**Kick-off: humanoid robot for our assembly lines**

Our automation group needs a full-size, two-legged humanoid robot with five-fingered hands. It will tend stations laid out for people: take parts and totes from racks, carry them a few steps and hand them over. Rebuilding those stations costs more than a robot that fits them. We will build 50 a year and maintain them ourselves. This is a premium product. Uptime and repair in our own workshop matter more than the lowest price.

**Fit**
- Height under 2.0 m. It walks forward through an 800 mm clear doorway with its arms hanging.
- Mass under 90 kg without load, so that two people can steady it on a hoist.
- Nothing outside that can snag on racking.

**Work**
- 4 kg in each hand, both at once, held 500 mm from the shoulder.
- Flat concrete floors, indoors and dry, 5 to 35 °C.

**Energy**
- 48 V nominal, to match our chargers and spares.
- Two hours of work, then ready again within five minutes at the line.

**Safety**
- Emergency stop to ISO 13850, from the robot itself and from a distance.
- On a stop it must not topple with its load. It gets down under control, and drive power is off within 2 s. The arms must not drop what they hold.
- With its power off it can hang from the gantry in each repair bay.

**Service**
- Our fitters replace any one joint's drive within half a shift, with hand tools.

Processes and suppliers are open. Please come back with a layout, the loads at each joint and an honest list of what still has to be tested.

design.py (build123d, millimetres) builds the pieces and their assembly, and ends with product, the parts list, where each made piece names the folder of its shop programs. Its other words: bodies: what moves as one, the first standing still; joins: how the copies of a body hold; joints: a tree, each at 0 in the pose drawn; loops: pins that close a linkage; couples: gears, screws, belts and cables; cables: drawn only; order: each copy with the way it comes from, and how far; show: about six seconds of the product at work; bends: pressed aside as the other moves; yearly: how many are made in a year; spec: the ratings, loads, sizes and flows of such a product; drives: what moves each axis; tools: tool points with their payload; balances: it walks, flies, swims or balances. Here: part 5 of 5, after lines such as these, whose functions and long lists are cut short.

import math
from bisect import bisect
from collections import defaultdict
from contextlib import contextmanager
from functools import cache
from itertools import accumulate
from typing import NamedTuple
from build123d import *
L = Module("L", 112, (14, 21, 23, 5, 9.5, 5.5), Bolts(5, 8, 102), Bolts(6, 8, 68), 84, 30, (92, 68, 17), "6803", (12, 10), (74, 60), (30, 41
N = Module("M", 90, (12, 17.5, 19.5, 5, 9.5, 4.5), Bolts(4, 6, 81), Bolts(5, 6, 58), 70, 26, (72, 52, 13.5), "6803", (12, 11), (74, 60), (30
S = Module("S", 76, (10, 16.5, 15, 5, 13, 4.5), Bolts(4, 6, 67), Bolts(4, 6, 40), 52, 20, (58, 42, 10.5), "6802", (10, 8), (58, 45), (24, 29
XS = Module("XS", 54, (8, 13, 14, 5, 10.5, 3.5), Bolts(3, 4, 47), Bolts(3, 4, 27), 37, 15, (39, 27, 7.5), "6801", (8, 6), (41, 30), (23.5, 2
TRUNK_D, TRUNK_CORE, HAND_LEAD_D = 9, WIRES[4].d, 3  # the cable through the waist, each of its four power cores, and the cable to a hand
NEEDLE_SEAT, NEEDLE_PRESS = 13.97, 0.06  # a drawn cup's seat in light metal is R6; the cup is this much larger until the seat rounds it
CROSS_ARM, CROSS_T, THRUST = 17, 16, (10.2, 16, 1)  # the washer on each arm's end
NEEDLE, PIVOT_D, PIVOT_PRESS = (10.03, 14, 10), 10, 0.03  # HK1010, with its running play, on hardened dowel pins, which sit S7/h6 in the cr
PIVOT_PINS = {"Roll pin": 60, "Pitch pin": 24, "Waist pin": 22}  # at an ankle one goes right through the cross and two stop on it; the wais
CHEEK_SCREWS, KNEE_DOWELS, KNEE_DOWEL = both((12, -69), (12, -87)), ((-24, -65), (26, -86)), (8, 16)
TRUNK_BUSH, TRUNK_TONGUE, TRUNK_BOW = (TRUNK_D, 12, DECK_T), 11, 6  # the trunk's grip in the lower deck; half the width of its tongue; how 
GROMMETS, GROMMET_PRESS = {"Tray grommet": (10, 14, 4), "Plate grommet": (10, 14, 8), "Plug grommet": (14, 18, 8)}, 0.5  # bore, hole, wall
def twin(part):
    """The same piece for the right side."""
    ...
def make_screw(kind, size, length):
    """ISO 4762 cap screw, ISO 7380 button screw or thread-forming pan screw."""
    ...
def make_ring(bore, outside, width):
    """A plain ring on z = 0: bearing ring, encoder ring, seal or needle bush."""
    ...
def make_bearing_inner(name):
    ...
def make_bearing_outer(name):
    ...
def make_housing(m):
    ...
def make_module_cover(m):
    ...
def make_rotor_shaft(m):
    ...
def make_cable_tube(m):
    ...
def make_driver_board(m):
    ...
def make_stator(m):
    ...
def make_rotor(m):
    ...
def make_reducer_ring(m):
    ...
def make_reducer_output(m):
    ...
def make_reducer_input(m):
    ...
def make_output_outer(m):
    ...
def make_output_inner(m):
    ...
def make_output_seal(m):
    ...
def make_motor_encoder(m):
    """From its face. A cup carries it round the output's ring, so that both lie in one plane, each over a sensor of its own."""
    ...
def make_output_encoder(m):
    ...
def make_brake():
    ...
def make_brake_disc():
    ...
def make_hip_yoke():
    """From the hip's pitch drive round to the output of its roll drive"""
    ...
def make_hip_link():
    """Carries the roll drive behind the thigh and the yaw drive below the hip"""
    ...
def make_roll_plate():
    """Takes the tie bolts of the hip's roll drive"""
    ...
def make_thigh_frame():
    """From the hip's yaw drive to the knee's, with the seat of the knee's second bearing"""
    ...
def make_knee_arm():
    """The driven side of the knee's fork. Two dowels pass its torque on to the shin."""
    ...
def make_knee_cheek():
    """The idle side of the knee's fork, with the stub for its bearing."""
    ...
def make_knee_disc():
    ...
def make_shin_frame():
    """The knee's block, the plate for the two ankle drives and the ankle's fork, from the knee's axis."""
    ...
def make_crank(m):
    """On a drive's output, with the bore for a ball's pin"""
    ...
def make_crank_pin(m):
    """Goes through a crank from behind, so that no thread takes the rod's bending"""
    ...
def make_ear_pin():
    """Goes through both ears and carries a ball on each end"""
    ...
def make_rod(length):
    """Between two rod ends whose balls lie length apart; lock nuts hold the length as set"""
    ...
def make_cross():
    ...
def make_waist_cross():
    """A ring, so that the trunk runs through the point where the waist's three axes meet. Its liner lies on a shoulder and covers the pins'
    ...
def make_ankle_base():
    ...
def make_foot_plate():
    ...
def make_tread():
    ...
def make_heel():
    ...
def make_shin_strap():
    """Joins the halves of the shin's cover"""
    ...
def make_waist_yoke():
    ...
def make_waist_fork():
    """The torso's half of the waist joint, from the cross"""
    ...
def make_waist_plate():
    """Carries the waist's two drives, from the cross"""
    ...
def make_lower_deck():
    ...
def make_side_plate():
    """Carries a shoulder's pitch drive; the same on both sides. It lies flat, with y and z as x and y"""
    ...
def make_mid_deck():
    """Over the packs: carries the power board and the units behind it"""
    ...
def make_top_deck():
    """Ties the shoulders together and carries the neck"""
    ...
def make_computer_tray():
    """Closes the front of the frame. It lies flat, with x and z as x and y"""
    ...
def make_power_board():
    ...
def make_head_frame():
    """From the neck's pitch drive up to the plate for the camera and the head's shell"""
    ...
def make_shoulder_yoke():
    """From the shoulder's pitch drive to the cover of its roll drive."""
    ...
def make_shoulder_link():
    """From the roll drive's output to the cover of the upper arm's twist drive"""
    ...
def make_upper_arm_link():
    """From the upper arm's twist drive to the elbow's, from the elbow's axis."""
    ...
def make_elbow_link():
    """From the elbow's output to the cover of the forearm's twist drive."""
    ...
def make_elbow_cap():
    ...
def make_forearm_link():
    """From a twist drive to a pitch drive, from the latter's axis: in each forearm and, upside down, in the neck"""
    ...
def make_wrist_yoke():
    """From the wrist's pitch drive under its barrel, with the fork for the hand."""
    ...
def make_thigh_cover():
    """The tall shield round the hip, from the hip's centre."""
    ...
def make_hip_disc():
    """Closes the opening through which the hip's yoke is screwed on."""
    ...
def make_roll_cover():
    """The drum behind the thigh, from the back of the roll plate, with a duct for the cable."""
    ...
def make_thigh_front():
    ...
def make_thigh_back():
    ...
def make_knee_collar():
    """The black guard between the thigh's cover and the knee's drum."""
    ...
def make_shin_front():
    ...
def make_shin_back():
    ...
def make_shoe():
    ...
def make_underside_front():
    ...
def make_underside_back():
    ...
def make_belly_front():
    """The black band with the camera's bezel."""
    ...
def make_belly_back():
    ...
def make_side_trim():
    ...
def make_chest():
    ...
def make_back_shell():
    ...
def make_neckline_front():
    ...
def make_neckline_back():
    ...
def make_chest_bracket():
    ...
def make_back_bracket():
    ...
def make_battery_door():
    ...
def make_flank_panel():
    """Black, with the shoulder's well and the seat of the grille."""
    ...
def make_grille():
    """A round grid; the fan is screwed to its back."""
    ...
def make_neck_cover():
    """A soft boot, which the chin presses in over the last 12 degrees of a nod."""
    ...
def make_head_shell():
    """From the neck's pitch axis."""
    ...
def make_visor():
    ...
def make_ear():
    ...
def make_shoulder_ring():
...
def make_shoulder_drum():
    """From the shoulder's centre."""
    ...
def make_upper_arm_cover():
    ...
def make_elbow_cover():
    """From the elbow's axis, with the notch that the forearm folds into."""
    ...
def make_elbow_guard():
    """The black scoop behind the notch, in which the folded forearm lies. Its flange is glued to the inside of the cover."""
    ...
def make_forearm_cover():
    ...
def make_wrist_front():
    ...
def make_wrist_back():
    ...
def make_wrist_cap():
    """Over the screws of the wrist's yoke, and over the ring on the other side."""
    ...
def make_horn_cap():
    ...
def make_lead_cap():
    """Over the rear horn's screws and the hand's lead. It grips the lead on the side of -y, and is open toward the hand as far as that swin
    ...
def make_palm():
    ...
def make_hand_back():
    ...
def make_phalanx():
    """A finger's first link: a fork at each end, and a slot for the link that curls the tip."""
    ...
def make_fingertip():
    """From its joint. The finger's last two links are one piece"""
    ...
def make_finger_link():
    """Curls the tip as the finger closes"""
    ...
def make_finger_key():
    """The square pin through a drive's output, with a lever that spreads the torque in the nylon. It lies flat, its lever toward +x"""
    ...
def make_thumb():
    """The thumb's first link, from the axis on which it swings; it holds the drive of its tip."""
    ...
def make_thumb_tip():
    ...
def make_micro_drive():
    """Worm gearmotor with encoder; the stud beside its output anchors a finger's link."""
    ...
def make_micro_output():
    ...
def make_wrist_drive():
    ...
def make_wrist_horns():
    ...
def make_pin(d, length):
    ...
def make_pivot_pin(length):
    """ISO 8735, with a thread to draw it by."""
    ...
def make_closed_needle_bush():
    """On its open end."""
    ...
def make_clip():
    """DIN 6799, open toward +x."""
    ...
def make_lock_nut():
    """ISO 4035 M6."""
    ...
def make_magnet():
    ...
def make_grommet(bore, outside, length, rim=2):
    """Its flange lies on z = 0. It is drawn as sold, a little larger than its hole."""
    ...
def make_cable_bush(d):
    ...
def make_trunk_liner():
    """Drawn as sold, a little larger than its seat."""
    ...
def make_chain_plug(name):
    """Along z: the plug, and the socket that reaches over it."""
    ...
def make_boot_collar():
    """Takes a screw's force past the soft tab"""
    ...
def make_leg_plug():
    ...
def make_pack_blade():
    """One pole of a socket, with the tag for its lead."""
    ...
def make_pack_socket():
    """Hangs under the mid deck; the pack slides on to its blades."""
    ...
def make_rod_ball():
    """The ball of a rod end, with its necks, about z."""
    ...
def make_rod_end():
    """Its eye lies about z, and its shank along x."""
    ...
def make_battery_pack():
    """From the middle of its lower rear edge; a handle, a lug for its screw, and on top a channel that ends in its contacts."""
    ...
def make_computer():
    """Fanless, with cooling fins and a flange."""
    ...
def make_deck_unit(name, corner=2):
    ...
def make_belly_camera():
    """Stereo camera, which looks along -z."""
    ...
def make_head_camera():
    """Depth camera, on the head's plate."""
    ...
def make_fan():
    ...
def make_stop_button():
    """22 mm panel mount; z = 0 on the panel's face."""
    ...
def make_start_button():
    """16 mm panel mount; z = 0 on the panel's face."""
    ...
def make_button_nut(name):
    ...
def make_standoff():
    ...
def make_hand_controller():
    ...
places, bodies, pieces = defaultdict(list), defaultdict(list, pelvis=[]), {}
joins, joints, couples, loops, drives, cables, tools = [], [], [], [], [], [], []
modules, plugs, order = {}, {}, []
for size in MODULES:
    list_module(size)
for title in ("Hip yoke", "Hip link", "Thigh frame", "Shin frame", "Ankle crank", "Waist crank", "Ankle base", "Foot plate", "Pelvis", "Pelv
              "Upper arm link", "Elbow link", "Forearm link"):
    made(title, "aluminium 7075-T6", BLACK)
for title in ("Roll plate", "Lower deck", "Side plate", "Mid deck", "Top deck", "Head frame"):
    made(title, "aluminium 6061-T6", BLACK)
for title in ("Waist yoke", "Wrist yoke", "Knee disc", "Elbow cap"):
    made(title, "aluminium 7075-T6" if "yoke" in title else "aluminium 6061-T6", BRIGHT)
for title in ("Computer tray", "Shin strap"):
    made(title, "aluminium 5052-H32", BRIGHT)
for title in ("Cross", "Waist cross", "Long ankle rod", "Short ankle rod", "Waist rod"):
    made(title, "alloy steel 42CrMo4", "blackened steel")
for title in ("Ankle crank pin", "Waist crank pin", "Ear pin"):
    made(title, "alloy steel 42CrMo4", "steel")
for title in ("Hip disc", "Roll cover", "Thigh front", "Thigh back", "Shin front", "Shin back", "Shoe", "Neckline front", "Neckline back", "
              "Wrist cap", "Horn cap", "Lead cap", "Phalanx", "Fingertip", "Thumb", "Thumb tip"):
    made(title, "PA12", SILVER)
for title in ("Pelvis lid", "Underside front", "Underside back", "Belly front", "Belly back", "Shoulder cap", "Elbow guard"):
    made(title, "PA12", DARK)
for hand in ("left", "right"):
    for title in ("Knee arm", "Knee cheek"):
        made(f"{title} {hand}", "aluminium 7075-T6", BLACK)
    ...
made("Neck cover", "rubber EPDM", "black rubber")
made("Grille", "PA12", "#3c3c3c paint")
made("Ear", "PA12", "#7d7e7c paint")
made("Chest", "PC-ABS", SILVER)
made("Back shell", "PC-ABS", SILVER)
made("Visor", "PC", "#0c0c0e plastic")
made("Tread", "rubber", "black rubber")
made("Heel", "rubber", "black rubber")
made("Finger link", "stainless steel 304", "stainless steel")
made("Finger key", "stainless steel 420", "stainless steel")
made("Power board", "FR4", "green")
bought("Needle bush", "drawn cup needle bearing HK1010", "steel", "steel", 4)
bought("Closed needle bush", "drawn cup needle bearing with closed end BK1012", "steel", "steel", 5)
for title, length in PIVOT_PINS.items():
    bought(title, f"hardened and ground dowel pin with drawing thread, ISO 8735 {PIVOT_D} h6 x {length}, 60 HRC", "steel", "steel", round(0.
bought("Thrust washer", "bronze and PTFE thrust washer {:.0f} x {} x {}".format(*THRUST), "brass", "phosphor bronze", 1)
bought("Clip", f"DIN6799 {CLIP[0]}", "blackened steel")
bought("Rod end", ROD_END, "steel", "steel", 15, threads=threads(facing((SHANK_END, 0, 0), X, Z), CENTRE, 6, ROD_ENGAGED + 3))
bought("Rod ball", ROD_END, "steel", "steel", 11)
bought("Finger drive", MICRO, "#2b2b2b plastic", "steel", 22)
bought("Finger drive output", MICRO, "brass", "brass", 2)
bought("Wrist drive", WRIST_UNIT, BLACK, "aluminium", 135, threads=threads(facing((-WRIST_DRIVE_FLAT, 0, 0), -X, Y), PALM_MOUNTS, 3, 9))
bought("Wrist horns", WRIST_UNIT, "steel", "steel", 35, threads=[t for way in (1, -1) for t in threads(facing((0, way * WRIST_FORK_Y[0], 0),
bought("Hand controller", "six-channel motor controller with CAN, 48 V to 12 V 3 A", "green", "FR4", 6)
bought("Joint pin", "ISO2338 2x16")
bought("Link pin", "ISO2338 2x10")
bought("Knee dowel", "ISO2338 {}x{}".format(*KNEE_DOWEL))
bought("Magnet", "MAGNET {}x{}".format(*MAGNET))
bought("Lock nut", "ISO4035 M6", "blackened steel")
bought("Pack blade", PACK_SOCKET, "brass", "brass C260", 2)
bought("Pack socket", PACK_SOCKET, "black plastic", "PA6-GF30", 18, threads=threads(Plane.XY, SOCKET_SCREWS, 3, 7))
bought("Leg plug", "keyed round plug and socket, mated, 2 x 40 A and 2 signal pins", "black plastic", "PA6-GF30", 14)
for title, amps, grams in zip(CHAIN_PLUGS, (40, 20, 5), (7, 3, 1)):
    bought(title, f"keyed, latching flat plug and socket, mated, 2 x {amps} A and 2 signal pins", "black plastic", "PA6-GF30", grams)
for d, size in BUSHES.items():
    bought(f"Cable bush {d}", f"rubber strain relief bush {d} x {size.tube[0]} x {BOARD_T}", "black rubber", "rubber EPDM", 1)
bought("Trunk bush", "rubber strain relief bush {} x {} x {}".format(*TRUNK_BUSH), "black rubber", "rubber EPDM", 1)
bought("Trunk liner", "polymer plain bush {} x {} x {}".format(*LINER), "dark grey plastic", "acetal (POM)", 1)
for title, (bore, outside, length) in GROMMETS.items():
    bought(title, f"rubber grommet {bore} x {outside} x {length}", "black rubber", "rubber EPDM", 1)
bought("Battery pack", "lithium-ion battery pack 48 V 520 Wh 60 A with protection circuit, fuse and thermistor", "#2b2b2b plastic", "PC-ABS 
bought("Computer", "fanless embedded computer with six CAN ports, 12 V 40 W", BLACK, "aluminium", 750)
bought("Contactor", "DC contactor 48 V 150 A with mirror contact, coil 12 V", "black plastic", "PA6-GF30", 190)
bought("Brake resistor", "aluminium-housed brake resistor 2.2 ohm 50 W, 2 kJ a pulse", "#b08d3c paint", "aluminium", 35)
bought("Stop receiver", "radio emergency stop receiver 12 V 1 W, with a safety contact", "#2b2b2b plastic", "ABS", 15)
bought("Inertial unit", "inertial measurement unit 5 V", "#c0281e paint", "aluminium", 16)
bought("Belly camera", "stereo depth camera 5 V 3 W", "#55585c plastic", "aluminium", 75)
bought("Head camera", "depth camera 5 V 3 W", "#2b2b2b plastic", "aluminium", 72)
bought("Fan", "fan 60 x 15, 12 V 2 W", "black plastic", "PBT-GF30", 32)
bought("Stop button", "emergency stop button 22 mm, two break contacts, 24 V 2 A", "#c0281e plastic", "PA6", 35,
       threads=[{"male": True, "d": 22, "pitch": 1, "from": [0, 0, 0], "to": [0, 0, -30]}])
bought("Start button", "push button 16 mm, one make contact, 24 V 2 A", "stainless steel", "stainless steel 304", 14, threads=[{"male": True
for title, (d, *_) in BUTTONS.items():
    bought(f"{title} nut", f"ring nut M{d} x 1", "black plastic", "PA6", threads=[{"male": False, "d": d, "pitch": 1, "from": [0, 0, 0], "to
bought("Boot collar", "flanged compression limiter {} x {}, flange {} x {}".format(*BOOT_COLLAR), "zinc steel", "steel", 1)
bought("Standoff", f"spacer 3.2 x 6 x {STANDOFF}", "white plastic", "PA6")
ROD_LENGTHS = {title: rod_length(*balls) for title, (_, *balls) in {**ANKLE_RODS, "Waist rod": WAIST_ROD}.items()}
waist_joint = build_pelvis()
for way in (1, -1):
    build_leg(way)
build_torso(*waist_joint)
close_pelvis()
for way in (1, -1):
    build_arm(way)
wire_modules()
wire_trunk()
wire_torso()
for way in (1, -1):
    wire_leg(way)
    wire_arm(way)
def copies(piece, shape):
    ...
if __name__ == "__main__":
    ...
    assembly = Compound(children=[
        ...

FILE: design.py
        *copies("Rotor shaft M", make_rotor_shaft(N)),  # Rotor shaft M
        *copies("Cable tube M", make_cable_tube(N)),  # Cable tube M
        *copies("Driver board L", make_driver_board(L)),  # Driver board L
        *copies("Module cover M", make_module_cover(N)),  # Module cover M
        *copies("Waist yoke", make_waist_yoke()),  # Waist yoke
        *copies("Cross", make_cross()),  # Cross
        *copies("Waist cross", make_waist_cross()),  # Waist cross
        *copies("Housing L", make_housing(L)),  # Housing L
        *copies("Rotor shaft L", make_rotor_shaft(L)),  # Rotor shaft L
        *copies("Cable tube L", make_cable_tube(L)),  # Cable tube L
        *copies("Module cover L", make_module_cover(L)),  # Module cover L
        *copies("Hip link", make_hip_link()),  # Hip link
        *copies("Roll plate", make_roll_plate()),  # Roll plate
        *copies("Hip yoke", make_hip_yoke()),  # Hip yoke
        *copies("Thigh cover left", make_thigh_cover()),  # Thigh cover left
        *copies("Roll cover", make_roll_cover()),  # Roll cover
        *copies("Thigh frame", make_thigh_frame()),  # Thigh frame
        *copies("Knee collar left", make_knee_collar()),  # Knee collar left
        *copies("Shin frame", make_shin_frame()),  # Shin frame
        *copies("Housing S", make_housing(S)),  # Housing S
        *copies("Rotor shaft S", make_rotor_shaft(S)),  # Rotor shaft S
        *copies("Cable tube S", make_cable_tube(S)),  # Cable tube S
        *copies("Driver board S", make_driver_board(S)),  # Driver board S
        *copies("Module cover S", make_module_cover(S)),  # Module cover S
        *copies("Ankle crank", make_crank(S)),  # Ankle crank
        *copies("Knee arm left", make_knee_arm()),  # Knee arm left
        *copies("Knee cheek left", make_knee_cheek()),  # Knee cheek left
        *copies("Knee disc", make_knee_disc()),  # Knee disc
        *copies("Foot plate", make_foot_plate()),  # Foot plate
        *copies("Shoe", make_shoe()),  # Shoe
        *copies("Ankle base", make_ankle_base()),  # Ankle base
        *copies("Long ankle rod", make_rod(ROD_LENGTHS["Long ankle rod"])),  # Long ankle rod
        *copies("Short ankle rod", make_rod(ROD_LENGTHS["Short ankle rod"])),  # Short ankle rod
        *copies("Tread", make_tread()),  # Tread
        *copies("Heel", make_heel()),  # Heel
        *copies("Thigh front", make_thigh_front()),  # Thigh front
        *copies("Thigh back", make_thigh_back()),  # Thigh back
        *copies("Shin front", make_shin_front()),  # Shin front
        *copies("Shin strap", make_shin_strap()),  # Shin strap
        *copies("Shin back", make_shin_back()),  # Shin back
        *copies("Hip disc", make_hip_disc()),  # Hip disc
        *copies("Thigh cover right", twin(make_thigh_cover())),  # Thigh cover right
        *copies("Knee collar right", twin(make_knee_collar())),  # Knee collar right
        *copies("Knee arm right", twin(make_knee_arm())),  # Knee arm right
        *copies("Knee cheek right", twin(make_knee_cheek())),  # Knee cheek right
        *copies("Waist fork", make_waist_fork()),  # Waist fork
        *copies("Waist plate", make_waist_plate()),  # Waist plate
        *copies("Waist crank", make_crank(N)),  # Waist crank
        *copies("Lower deck", make_lower_deck()),  # Lower deck
        *copies("Side plate", make_side_plate()),  # Side plate
        *copies("Mid deck", make_mid_deck()),  # Mid deck
        *copies("Power board", make_power_board()),  # Power board
        *copies("Top deck", make_top_deck()),  # Top deck
        *copies("Computer tray", make_computer_tray()),  # Computer tray
        *copies("Waist rod", make_rod(ROD_LENGTHS["Waist rod"])),  # Waist rod
        *copies("Underside front", make_underside_front()),  # Underside front
        *copies("Underside back", make_underside_back()),  # Underside back
        *copies("Belly front", make_belly_front()),  # Belly front
        *copies("Belly back", make_belly_back()),  # Belly back
        *copies("Side trim left", make_side_trim()),  # Side trim left
        *copies("Side trim right", twin(make_side_trim())),  # Side trim right
        *copies("Housing XS", make_housing(XS)),  # Housing XS
        *copies("Rotor shaft XS", make_rotor_shaft(XS)),  # Rotor shaft XS
        *copies("Cable tube XS", make_cable_tube(XS)),  # Cable tube XS
        *copies("Driver board XS", make_driver_board(XS)),  # Driver board XS
        *copies("Module cover XS", make_module_cover(XS)),  # Module cover XS
        *copies("Neck cover", make_neck_cover()),  # Neck cover
        *copies("Chest", make_chest()),  # Chest
        *copies("Neckline front", make_neckline_front()),  # Neckline front
        *copies("Chest bracket left", make_chest_bracket()),  # Chest bracket left
        *copies("Chest bracket right", twin(make_chest_bracket())),  # Chest bracket right
        *copies("Back shell", make_back_shell()),  # Back shell
        *copies("Neckline back", make_neckline_back()),  # Neckline back
        *copies("Back bracket left", make_back_bracket()),  # Back bracket left
        *copies("Back bracket right", twin(make_back_bracket())),  # Back bracket right
        *copies("Battery door", make_battery_door()),  # Battery door
        *copies("Flank panel left", make_flank_panel()),  # Flank panel left
        *copies("Grille", make_grille()),  # Grille
        *copies("Flank panel right", twin(make_flank_panel())),  # Flank panel right
        *copies("Forearm link", make_forearm_link()),  # Forearm link
        *copies("Head frame", make_head_frame()),  # Head frame
        *copies("Head shell", make_head_shell()),  # Head shell
        *copies("Visor", make_visor()),  # Visor
        *copies("Ear", make_ear()),  # Ear
        *copies("Shoulder yoke", make_shoulder_yoke()),  # Shoulder yoke
        *copies("Shoulder ring", make_shoulder_ring()),  # Shoulder ring
        *copies("Shoulder cap", make_shoulder_cap()),  # Shoulder cap
        *copies("Shoulder link", make_shoulder_link()),  # Shoulder link
        *copies("Upper arm cover left", make_upper_arm_cover()),  # Upper arm cover left
        *copies("Upper arm link", make_upper_arm_link()),  # Upper arm link
        *copies("Elbow cover left", make_elbow_cover()),  # Elbow cover left
        *copies("Elbow guard", make_elbow_guard()),  # Elbow guard
        *copies("Elbow link", make_elbow_link()),  # Elbow link
        *copies("Elbow cap", make_elbow_cap()),  # Elbow cap
        *copies("Forearm cover left", make_forearm_cover()),  # Forearm cover left
        *copies("Wrist back left", make_wrist_back()),  # Wrist back left
        *copies("Wrist front left", make_wrist_front()),  # Wrist front left
        *copies("Wrist yoke", make_wrist_yoke()),  # Wrist yoke
        *copies("Wrist cap", make_wrist_cap()),  # Wrist cap
        *copies("Palm left", make_palm()),  # Palm left
        *copies("Finger link", make_finger_link()),  # Finger link
        *copies("Fingertip", make_fingertip()),  # Fingertip
        *copies("Phalanx", make_phalanx()),  # Phalanx
        *copies("Finger key", make_finger_key()),  # Finger key
        *copies("Hand back left", make_hand_back()),  # Hand back left
        *copies("Thumb", make_thumb()),  # Thumb
        *copies("Thumb tip", make_thumb_tip()),  # Thumb tip
        *copies("Horn cap", make_horn_cap()),  # Horn cap
        *copies("Lead cap", make_lead_cap()),  # Lead cap
        *copies("Shoulder drum", make_shoulder_drum()),  # Shoulder drum
        *copies("Upper arm cover right", twin(make_upper_arm_cover())),  # Upper arm cover right
        *copies("Elbow cover right", twin(make_elbow_cover())),  # Elbow cover right
        *copies("Forearm cover right", twin(make_forearm_cover())),  # Forearm cover right
        *copies("Wrist back right", twin(make_wrist_back())),  # Wrist back right
        *copies("Wrist front right", twin(make_wrist_front())),  # Wrist front right
        *copies("Palm right", twin(make_palm())),  # Palm right
        *copies("Hand back right", twin(make_hand_back())),  # Hand back right
        *copies("Ankle crank pin", make_crank_pin(S)),  # Ankle crank pin
        *copies("Waist crank pin", make_crank_pin(N)),  # Waist crank pin
        *copies("Ear pin", make_ear_pin()),  # Ear pin
        *copies("Plug grommet", make_grommet(*GROMMETS["Plug grommet"])),  # Plug grommet
        *copies("Leg plug", make_leg_plug()),  # Leg plug
        *copies("Stator M", make_stator(N)),  # Stator M
        *copies("Rotor M", make_rotor(N)),  # Rotor M
        *copies("Bearing 6803 outer", make_bearing_outer("6803")),  # Bearing 6803 outer
        *copies("Bearing 6803 inner", make_bearing_inner("6803")),  # Bearing 6803 inner
        *copies("Reducer ring M", make_reducer_ring(N)),  # Reducer ring M
        *copies("Reducer input M", make_reducer_input(N)),  # Reducer input M
        *copies("Reducer output M", make_reducer_output(N)),  # Reducer output M
        *copies("Output bearing outer M", make_output_outer(N)),  # Output bearing outer M
        *copies("Output bearing inner M", make_output_inner(N)),  # Output bearing inner M
        *copies("Output seal M", make_output_seal(N)),  # Output seal M
        *copies("Motor encoder M", make_motor_encoder(N)),  # Motor encoder M
        *copies("Output encoder M", make_output_encoder(N)),  # Output encoder M
        *copies("Needle bush", make_ring(NEEDLE[0], NEEDLE_SEAT + NEEDLE_PRESS, NEEDLE[2])),  # Needle bush
        *copies("Closed needle bush", make_closed_needle_bush()),  # Closed needle bush
        *copies("Thrust washer", make_ring(*THRUST)),  # Thrust washer
        *copies("Roll pin", make_pivot_pin(PIVOT_PINS["Roll pin"])),  # Roll pin
        *copies("Pitch pin", make_pivot_pin(PIVOT_PINS["Pitch pin"])),  # Pitch pin
        *copies("Waist pin", make_pivot_pin(PIVOT_PINS["Waist pin"])),  # Waist pin
        *copies("Trunk liner", make_trunk_liner()),  # Trunk liner
        *copies("Trunk bush", make_grommet(*TRUNK_BUSH)),  # Trunk bush
        *copies("Clip", make_clip()),  # Clip
        *copies("Large plug", make_chain_plug("Large plug")),  # Large plug
        *copies("Medium plug", make_chain_plug("Medium plug")),  # Medium plug
        *copies("Small plug", make_chain_plug("Small plug")),  # Small plug
        *copies("Cable bush 9", make_cable_bush(TRUNK_D)),  # Cable bush 9
        *copies("Cable bush 7", make_cable_bush(7)),  # Cable bush 7
        *copies("Cable bush 5", make_cable_bush(5)),  # Cable bush 5
        *copies("Cable bush 4", make_cable_bush(4)),  # Cable bush 4
        *copies("Cable bush 3", make_cable_bush(3)),  # Cable bush 3
        *copies("Stator L", make_stator(L)),  # Stator L
        *copies("Rotor L", make_rotor(L)),  # Rotor L
        *copies("Reducer ring L", make_reducer_ring(L)),  # Reducer ring L
        *copies("Reducer input L", make_reducer_input(L)),  # Reducer input L
        *copies("Reducer output L", make_reducer_output(L)),  # Reducer output L
        *copies("Output bearing outer L", make_output_outer(L)),  # Output bearing outer L
        *copies("Output bearing inner L", make_output_inner(L)),  # Output bearing inner L
        *copies("Output seal L", make_output_seal(L)),  # Output seal L
        *copies("Motor encoder L", make_motor_encoder(L)),  # Motor encoder L
        *copies("Output encoder L", make_output_encoder(L)),  # Output encoder L
        *copies("Bearing 6805 outer", make_bearing_outer("6805")),  # Bearing 6805 outer
        *copies("Bearing 6805 inner", make_bearing_inner("6805")),  # Bearing 6805 inner
        *copies("Stator S", make_stator(S)),  # Stator S
        *copies("Rotor S", make_rotor(S)),  # Rotor S
        *copies("Bearing 6802 outer", make_bearing_outer("6802")),  # Bearing 6802 outer
        *copies("Bearing 6802 inner", make_bearing_inner("6802")),  # Bearing 6802 inner
        *copies("Reducer ring S", make_reducer_ring(S)),  # Reducer ring S
        *copies("Reducer input S", make_reducer_input(S)),  # Reducer input S
        *copies("Reducer output S", make_reducer_output(S)),  # Reducer output S
        *copies("Output bearing outer S", make_output_outer(S)),  # Output bearing outer S
        *copies("Output bearing inner S", make_output_inner(S)),  # Output bearing inner S
        *copies("Output seal S", make_output_seal(S)),  # Output seal S
        *copies("Motor encoder S", make_motor_encoder(S)),  # Motor encoder S
        *copies("Output encoder S", make_output_encoder(S)),  # Output encoder S
        *copies("Knee dowel", make_pin(*KNEE_DOWEL)),  # Knee dowel
        *copies("Magnet", make_magnet()),  # Magnet
        *copies("Lock nut", make_lock_nut()),  # Lock nut
        *copies("Rod end", make_rod_end()),  # Rod end
        *copies("Rod ball", make_rod_ball()),  # Rod ball
        *copies("Plate grommet", make_grommet(*GROMMETS["Plate grommet"])),  # Plate grommet
        *copies("Pack socket", make_pack_socket()),  # Pack socket
        *copies("Pack blade", make_pack_blade()),  # Pack blade
        *copies("Standoff", make_standoff()),  # Standoff
        *copies("Contactor", make_deck_unit("Contactor", 12)),  # Contactor
        *copies("Inertial unit", make_deck_unit("Inertial unit")),  # Inertial unit
        *copies("Brake resistor", make_deck_unit("Brake resistor")),  # Brake resistor

        *copies("Stop receiver", make_deck_unit("Stop receiver")),  # Stop receiver
        *copies("Tray grommet", make_grommet(*GROMMETS["Tray grommet"])),  # Tray grommet
        *copies("Computer", make_computer()),  # Computer
        *copies("Belly camera", make_belly_camera()),  # Belly camera
        *copies("Brake", make_brake()),  # Brake
        *copies("Brake disc", make_brake_disc()),  # Brake disc
        *copies("Battery pack", make_battery_pack()),  # Battery pack
        *copies("Stator XS", make_stator(XS)),  # Stator XS
        *copies("Rotor XS", make_rotor(XS)),  # Rotor XS
        *copies("Bearing 6801 outer", make_bearing_outer("6801")),  # Bearing 6801 outer
        *copies("Bearing 6801 inner", make_bearing_inner("6801")),  # Bearing 6801 inner
        *copies("Reducer ring XS", make_reducer_ring(XS)),  # Reducer ring XS
        *copies("Reducer input XS", make_reducer_input(XS)),  # Reducer input XS
        *copies("Reducer output XS", make_reducer_output(XS)),  # Reducer output XS
        *copies("Output bearing outer XS", make_output_outer(XS)),  # Output bearing outer XS
        *copies("Output bearing inner XS", make_output_inner(XS)),  # Output bearing inner XS
        *copies("Output seal XS", make_output_seal(XS)),  # Output seal XS
        *copies("Motor encoder XS", make_motor_encoder(XS)),  # Motor encoder XS
        *copies("Output encoder XS", make_output_encoder(XS)),  # Output encoder XS
        *copies("Boot collar", make_boot_collar()),  # Boot collar
        *copies("Stop button", make_stop_button()),  # Stop button
        *copies("Stop nut", make_button_nut("Stop")),  # Stop nut
        *copies("Start button", make_start_button()),  # Start button
        *copies("Start nut", make_button_nut("Start")),  # Start nut
        *copies("Fan", make_fan()),  # Fan
        *copies("Head camera", make_head_camera()),  # Head camera
        *copies("Wrist drive", make_wrist_drive()),  # Wrist drive
        *copies("Wrist horns", make_wrist_horns()),  # Wrist horns
        *copies("Finger drive", make_micro_drive()),  # Finger drive
        *copies("Finger drive output", make_micro_output()),  # Finger drive output
        *copies("Link pin", make_pin(2, 10)),  # Link pin
        *copies("Joint pin", make_pin(2, 16)),  # Joint pin
        *copies("Hand controller", make_hand_controller()),  # Hand controller
        *copies("Screw M2x6", make_screw("ISO4762", 2, 6)),  # Screw M2x6
        *copies("Tapping screw 2.9x9.5", make_screw("TAPPING", 2.9, 9.5)),  # Tapping screw 2.9x9.5
        *copies("Tapping screw 2.9x13", make_screw("TAPPING", 2.9, 13)),  # Tapping screw 2.9x13
        *copies("Tapping screw 2.9x16", make_screw("TAPPING", 2.9, 16)),  # Tapping screw 2.9x16
        *copies("Tapping screw 2.9x22", make_screw("TAPPING", 2.9, 22)),  # Tapping screw 2.9x22
        *copies("Button screw M3x6", make_screw("ISO7380", 3, 6)),  # Button screw M3x6
        *copies("Button screw M3x8", make_screw("ISO7380", 3, 8)),  # Button screw M3x8
        *copies("Screw M3x8", make_screw("ISO4762", 3, 8)),  # Screw M3x8
        *copies("Button screw M3x10", make_screw("ISO7380", 3, 10)),  # Button screw M3x10
        *copies("Screw M3x10", make_screw("ISO4762", 3, 10)),  # Screw M3x10
        *copies("Screw M3x12", make_screw("ISO4762", 3, 12)),  # Screw M3x12
        *copies("Screw M3x14", make_screw("ISO4762", 3, 14)),  # Screw M3x14
        *copies("Screw M3x16", make_screw("ISO4762", 3, 16)),  # Screw M3x16
        *copies("Screw M3x50", make_screw("ISO4762", 3, 50)),  # Screw M3x50
        *copies("Screw M3x55", make_screw("ISO4762", 3, 55)),  # Screw M3x55
        *copies("Screw M4x6", make_screw("ISO4762", 4, 6)),  # Screw M4x6
        *copies("Screw M4x10", make_screw("ISO4762", 4, 10)),  # Screw M4x10
        *copies("Screw M4x12", make_screw("ISO4762", 4, 12)),  # Screw M4x12
        *copies("Screw M4x16", make_screw("ISO4762", 4, 16)),  # Screw M4x16
        *copies("Screw M4x55", make_screw("ISO4762", 4, 55)),  # Screw M4x55
        *copies("Screw M4x60", make_screw("ISO4762", 4, 60)),  # Screw M4x60
        *copies("Screw M4x65", make_screw("ISO4762", 4, 65)),  # Screw M4x65
        *copies("Screw M4x70", make_screw("ISO4762", 4, 70)),  # Screw M4x70
        *copies("Screw M5x14", make_screw("ISO4762", 5, 14)),  # Screw M5x14
        *copies("Screw M5x16", make_screw("ISO4762", 5, 16)),  # Screw M5x16
        *copies("Screw M5x18", make_screw("ISO4762", 5, 18)),  # Screw M5x18
        *copies("Button screw M5x20", make_screw("ISO7380", 5, 20)),  # Button screw M5x20
        *copies("Screw M5x20", make_screw("ISO4762", 5, 20)),  # Screw M5x20
        *copies("Screw M5x22", make_screw("ISO4762", 5, 22)),  # Screw M5x22
        *copies("Screw M5x40", make_screw("ISO4762", 5, 40)),  # Screw M5x40
        *copies("Screw M5x70", make_screw("ISO4762", 5, 70)),  # Screw M5x70
        *copies("Screw M5x80", make_screw("ISO4762", 5, 80)),  # Screw M5x80
        *copies("Screw M5x95", make_screw("ISO4762", 5, 95)),  # Screw M5x95
        *copies("Button screw M6x14", make_screw("ISO7380", 6, 14)),  # Button screw M6x14
        *copies("Button screw M6x16", make_screw("ISO7380", 6, 16)),  # Button screw M6x16
        *copies("Screw M6x18", make_screw("ISO4762", 6, 18)),  # Screw M6x18
        *copies("Screw M6x22", make_screw("ISO4762", 6, 22)),  # Screw M6x22
        *copies("Screw M6x25", make_screw("ISO4762", 6, 25)),  # Screw M6x25
        *copies("Button screw M8x30", make_screw("ISO7380", 8, 30)),  # Button screw M8x30
    ])


def both_sides(**moves):
    return {f"{side} {name.replace('_', ' ')}": value for name, value in moves.items() for side in ("left", "right")}


def stride(side, lift):
    return {f"{side} {name}": lift * value for name, value in (("hip pitch", -50), ("hip roll", 6), ("hip yaw", 12), ("knee", 85), ("ankle pitch", -22), ("ankle roll", -6))}


def grip(close):
    return both_sides(index=60 * close, middle=60 * close, ring=60 * close, little=60 * close, thumb_swing=-20 * close, thumb_tip=-25 * close)


REACH = both_sides(shoulder_pitch=-40, shoulder_roll=4, arm_yaw=6, elbow=-45, forearm_roll=15, wrist_pitch=-15, wrist_deviation=-10) | {"waist pitch": 12, "neck pitch": 12}
SHOW = ((1.2, REACH), (0.5, grip(1)),
        (1, both_sides(shoulder_pitch=-20, elbow=-85, wrist_pitch=10) | stride("left", 1) | {"waist pitch": 0, "waist roll": -4, "neck pitch": 0}),
        (1, stride("left", 0) | stride("right", 1) | {"waist roll": 4}),
        (1.1, stride("right", 0) | both_sides(shoulder_pitch=-65, elbow=-30) | {"waist roll": 0, "waist yaw": 35, "neck yaw": 25}),
        (0.4, grip(0)), (1.2, dict.fromkeys([*REACH, "waist yaw", "neck yaw"], 0)))

product = {
    "name": "Full-size humanoid robot", "yearly": 50, "balances": True,
    # A range is all that the joint itself can do, but for the hips' outward roll, which the controller ends at 25 degrees, short of a hanging hand.
    #   With the arms hanging, a hand meets a thigh from 10 degrees of waist roll,
    #   and a leg meets the other, or an arm the flank, 5 before the inner end: the controller moves the other limb first
    #   An ankle has its whole roll from 30 degrees toes up to 30 toes down; toward the ends of its pitch the controller narrows the roll, as the rods come near the cranks.
    "pieces": pieces, "bodies": bodies, "joins": joins, "joints": joints, "loops": loops, "couples": couples, "drives": drives, "tools": tools, "order": order,
    "bends": [["Neck cover-1", "Visor-1"], ["Neck cover-1", "Head shell-1"]],
    # Rails. Two packs, 48 V 60 A each with their own fuses and switches, meet on the power board through an ideal diode each, so that neither charges the other. From them:
    #   drives, 48 V 120 A peak, through the contactor and a blade fuse for each chain: two legs (2 x 4 mm2 in PTFE, 40 A, 75 A for a second),
    #     the waist's two crank drives and two arms (2 x 1.5 mm2, 15 A) and the neck (2 x 0.5 mm2, 5 A). The waist's yaw drive sits in the pelvis, and is the first
    #     of the left leg's chain, in 4 mm2 in and out. The controller keeps a chain's drives within its rating between them;
    #     where a chain goes on in thinner wire, the board at which it does so has a fuse: 20 A at the ankle, 5 A at the forearm;
    #   12 V 5 A twice, fused step-down on the power board: a computer and a fan each, the contactor's coil and the stop receiver;
    #   5 V 3 A, fused step-down: inertial unit, supervisor and the head's camera; the belly's camera hangs on the upper computer's USB.
    # What the motors give back goes into the brake resistor, which a chopper switches in at 57 V (1.5 kW), with the contactor open too; a suppressor diode takes the spikes.
    # Each chain is 48 V and CAN, from driver board to driver board through the cable tubes, with a keyed plug between two modules; its contacts go into their housing
    #   once the lead is through the tube. Six buses (each limb, the neck, the waist's cranks) end in 120 ohms, by a solder bridge on the last board.
    #   The trunk is one torsion cable for both legs, 9 over its jacket: 4 x 4 mm2 (3.2 each) laid up as a quad, and in the quad's gaps two CAN pairs of 0.1 mm2 (1.4 each).
    #     It is gripped in the lower deck and in the waist yaw's board, and turns and slides in its liners between. Beyond the jacket a pair runs with its feed, and is not drawn
    #   The head camera's coax runs with the neck's chain and on with the upper computer's lead; it and the motors' thermistor leads are not drawn by themselves
    # Each of the 29 driver boards feeds its motor by three leads (L and M 23 A rated, 62 A peak; S 9 and 20 A; XS 2 and 6 A), reads its thermistor, reads each encoder ring
    #   with a sensor of its own, and makes its own 9 V, 5 V and 3.3 V; those of the S modules pulse the brake at 24 V.
    # The arm's chain ends at the hand's controller, which passes 48 V on to the wrist's servo and feeds the six finger drives at 12 V.
    # The drives go live only on the start button: the supervisor on the power board checks the contactor's mirror contact, precharges the bus and then latches the coil.
    #   The stop button, the radio stop or a silent computer unlatches it. The robot has 1.5 s to crouch; then the supervisor and, by itself, a timer on the button's other contact
    #   break the coil: the drives go dead, the brakes close, and the computers stay on. Unpowered, it hangs from a gantry by its two lifting eyes.
    "cables": cables,
    "show": [{"move": pose, "seconds": seconds} for pose, (seconds, _) in zip(accumulate((move for _, move in SHOW), lambda pose, move: pose | move), SHOW)],
    "spec": {"size": [None, None, 1780], "grams": 75000, "volts": 48},
}
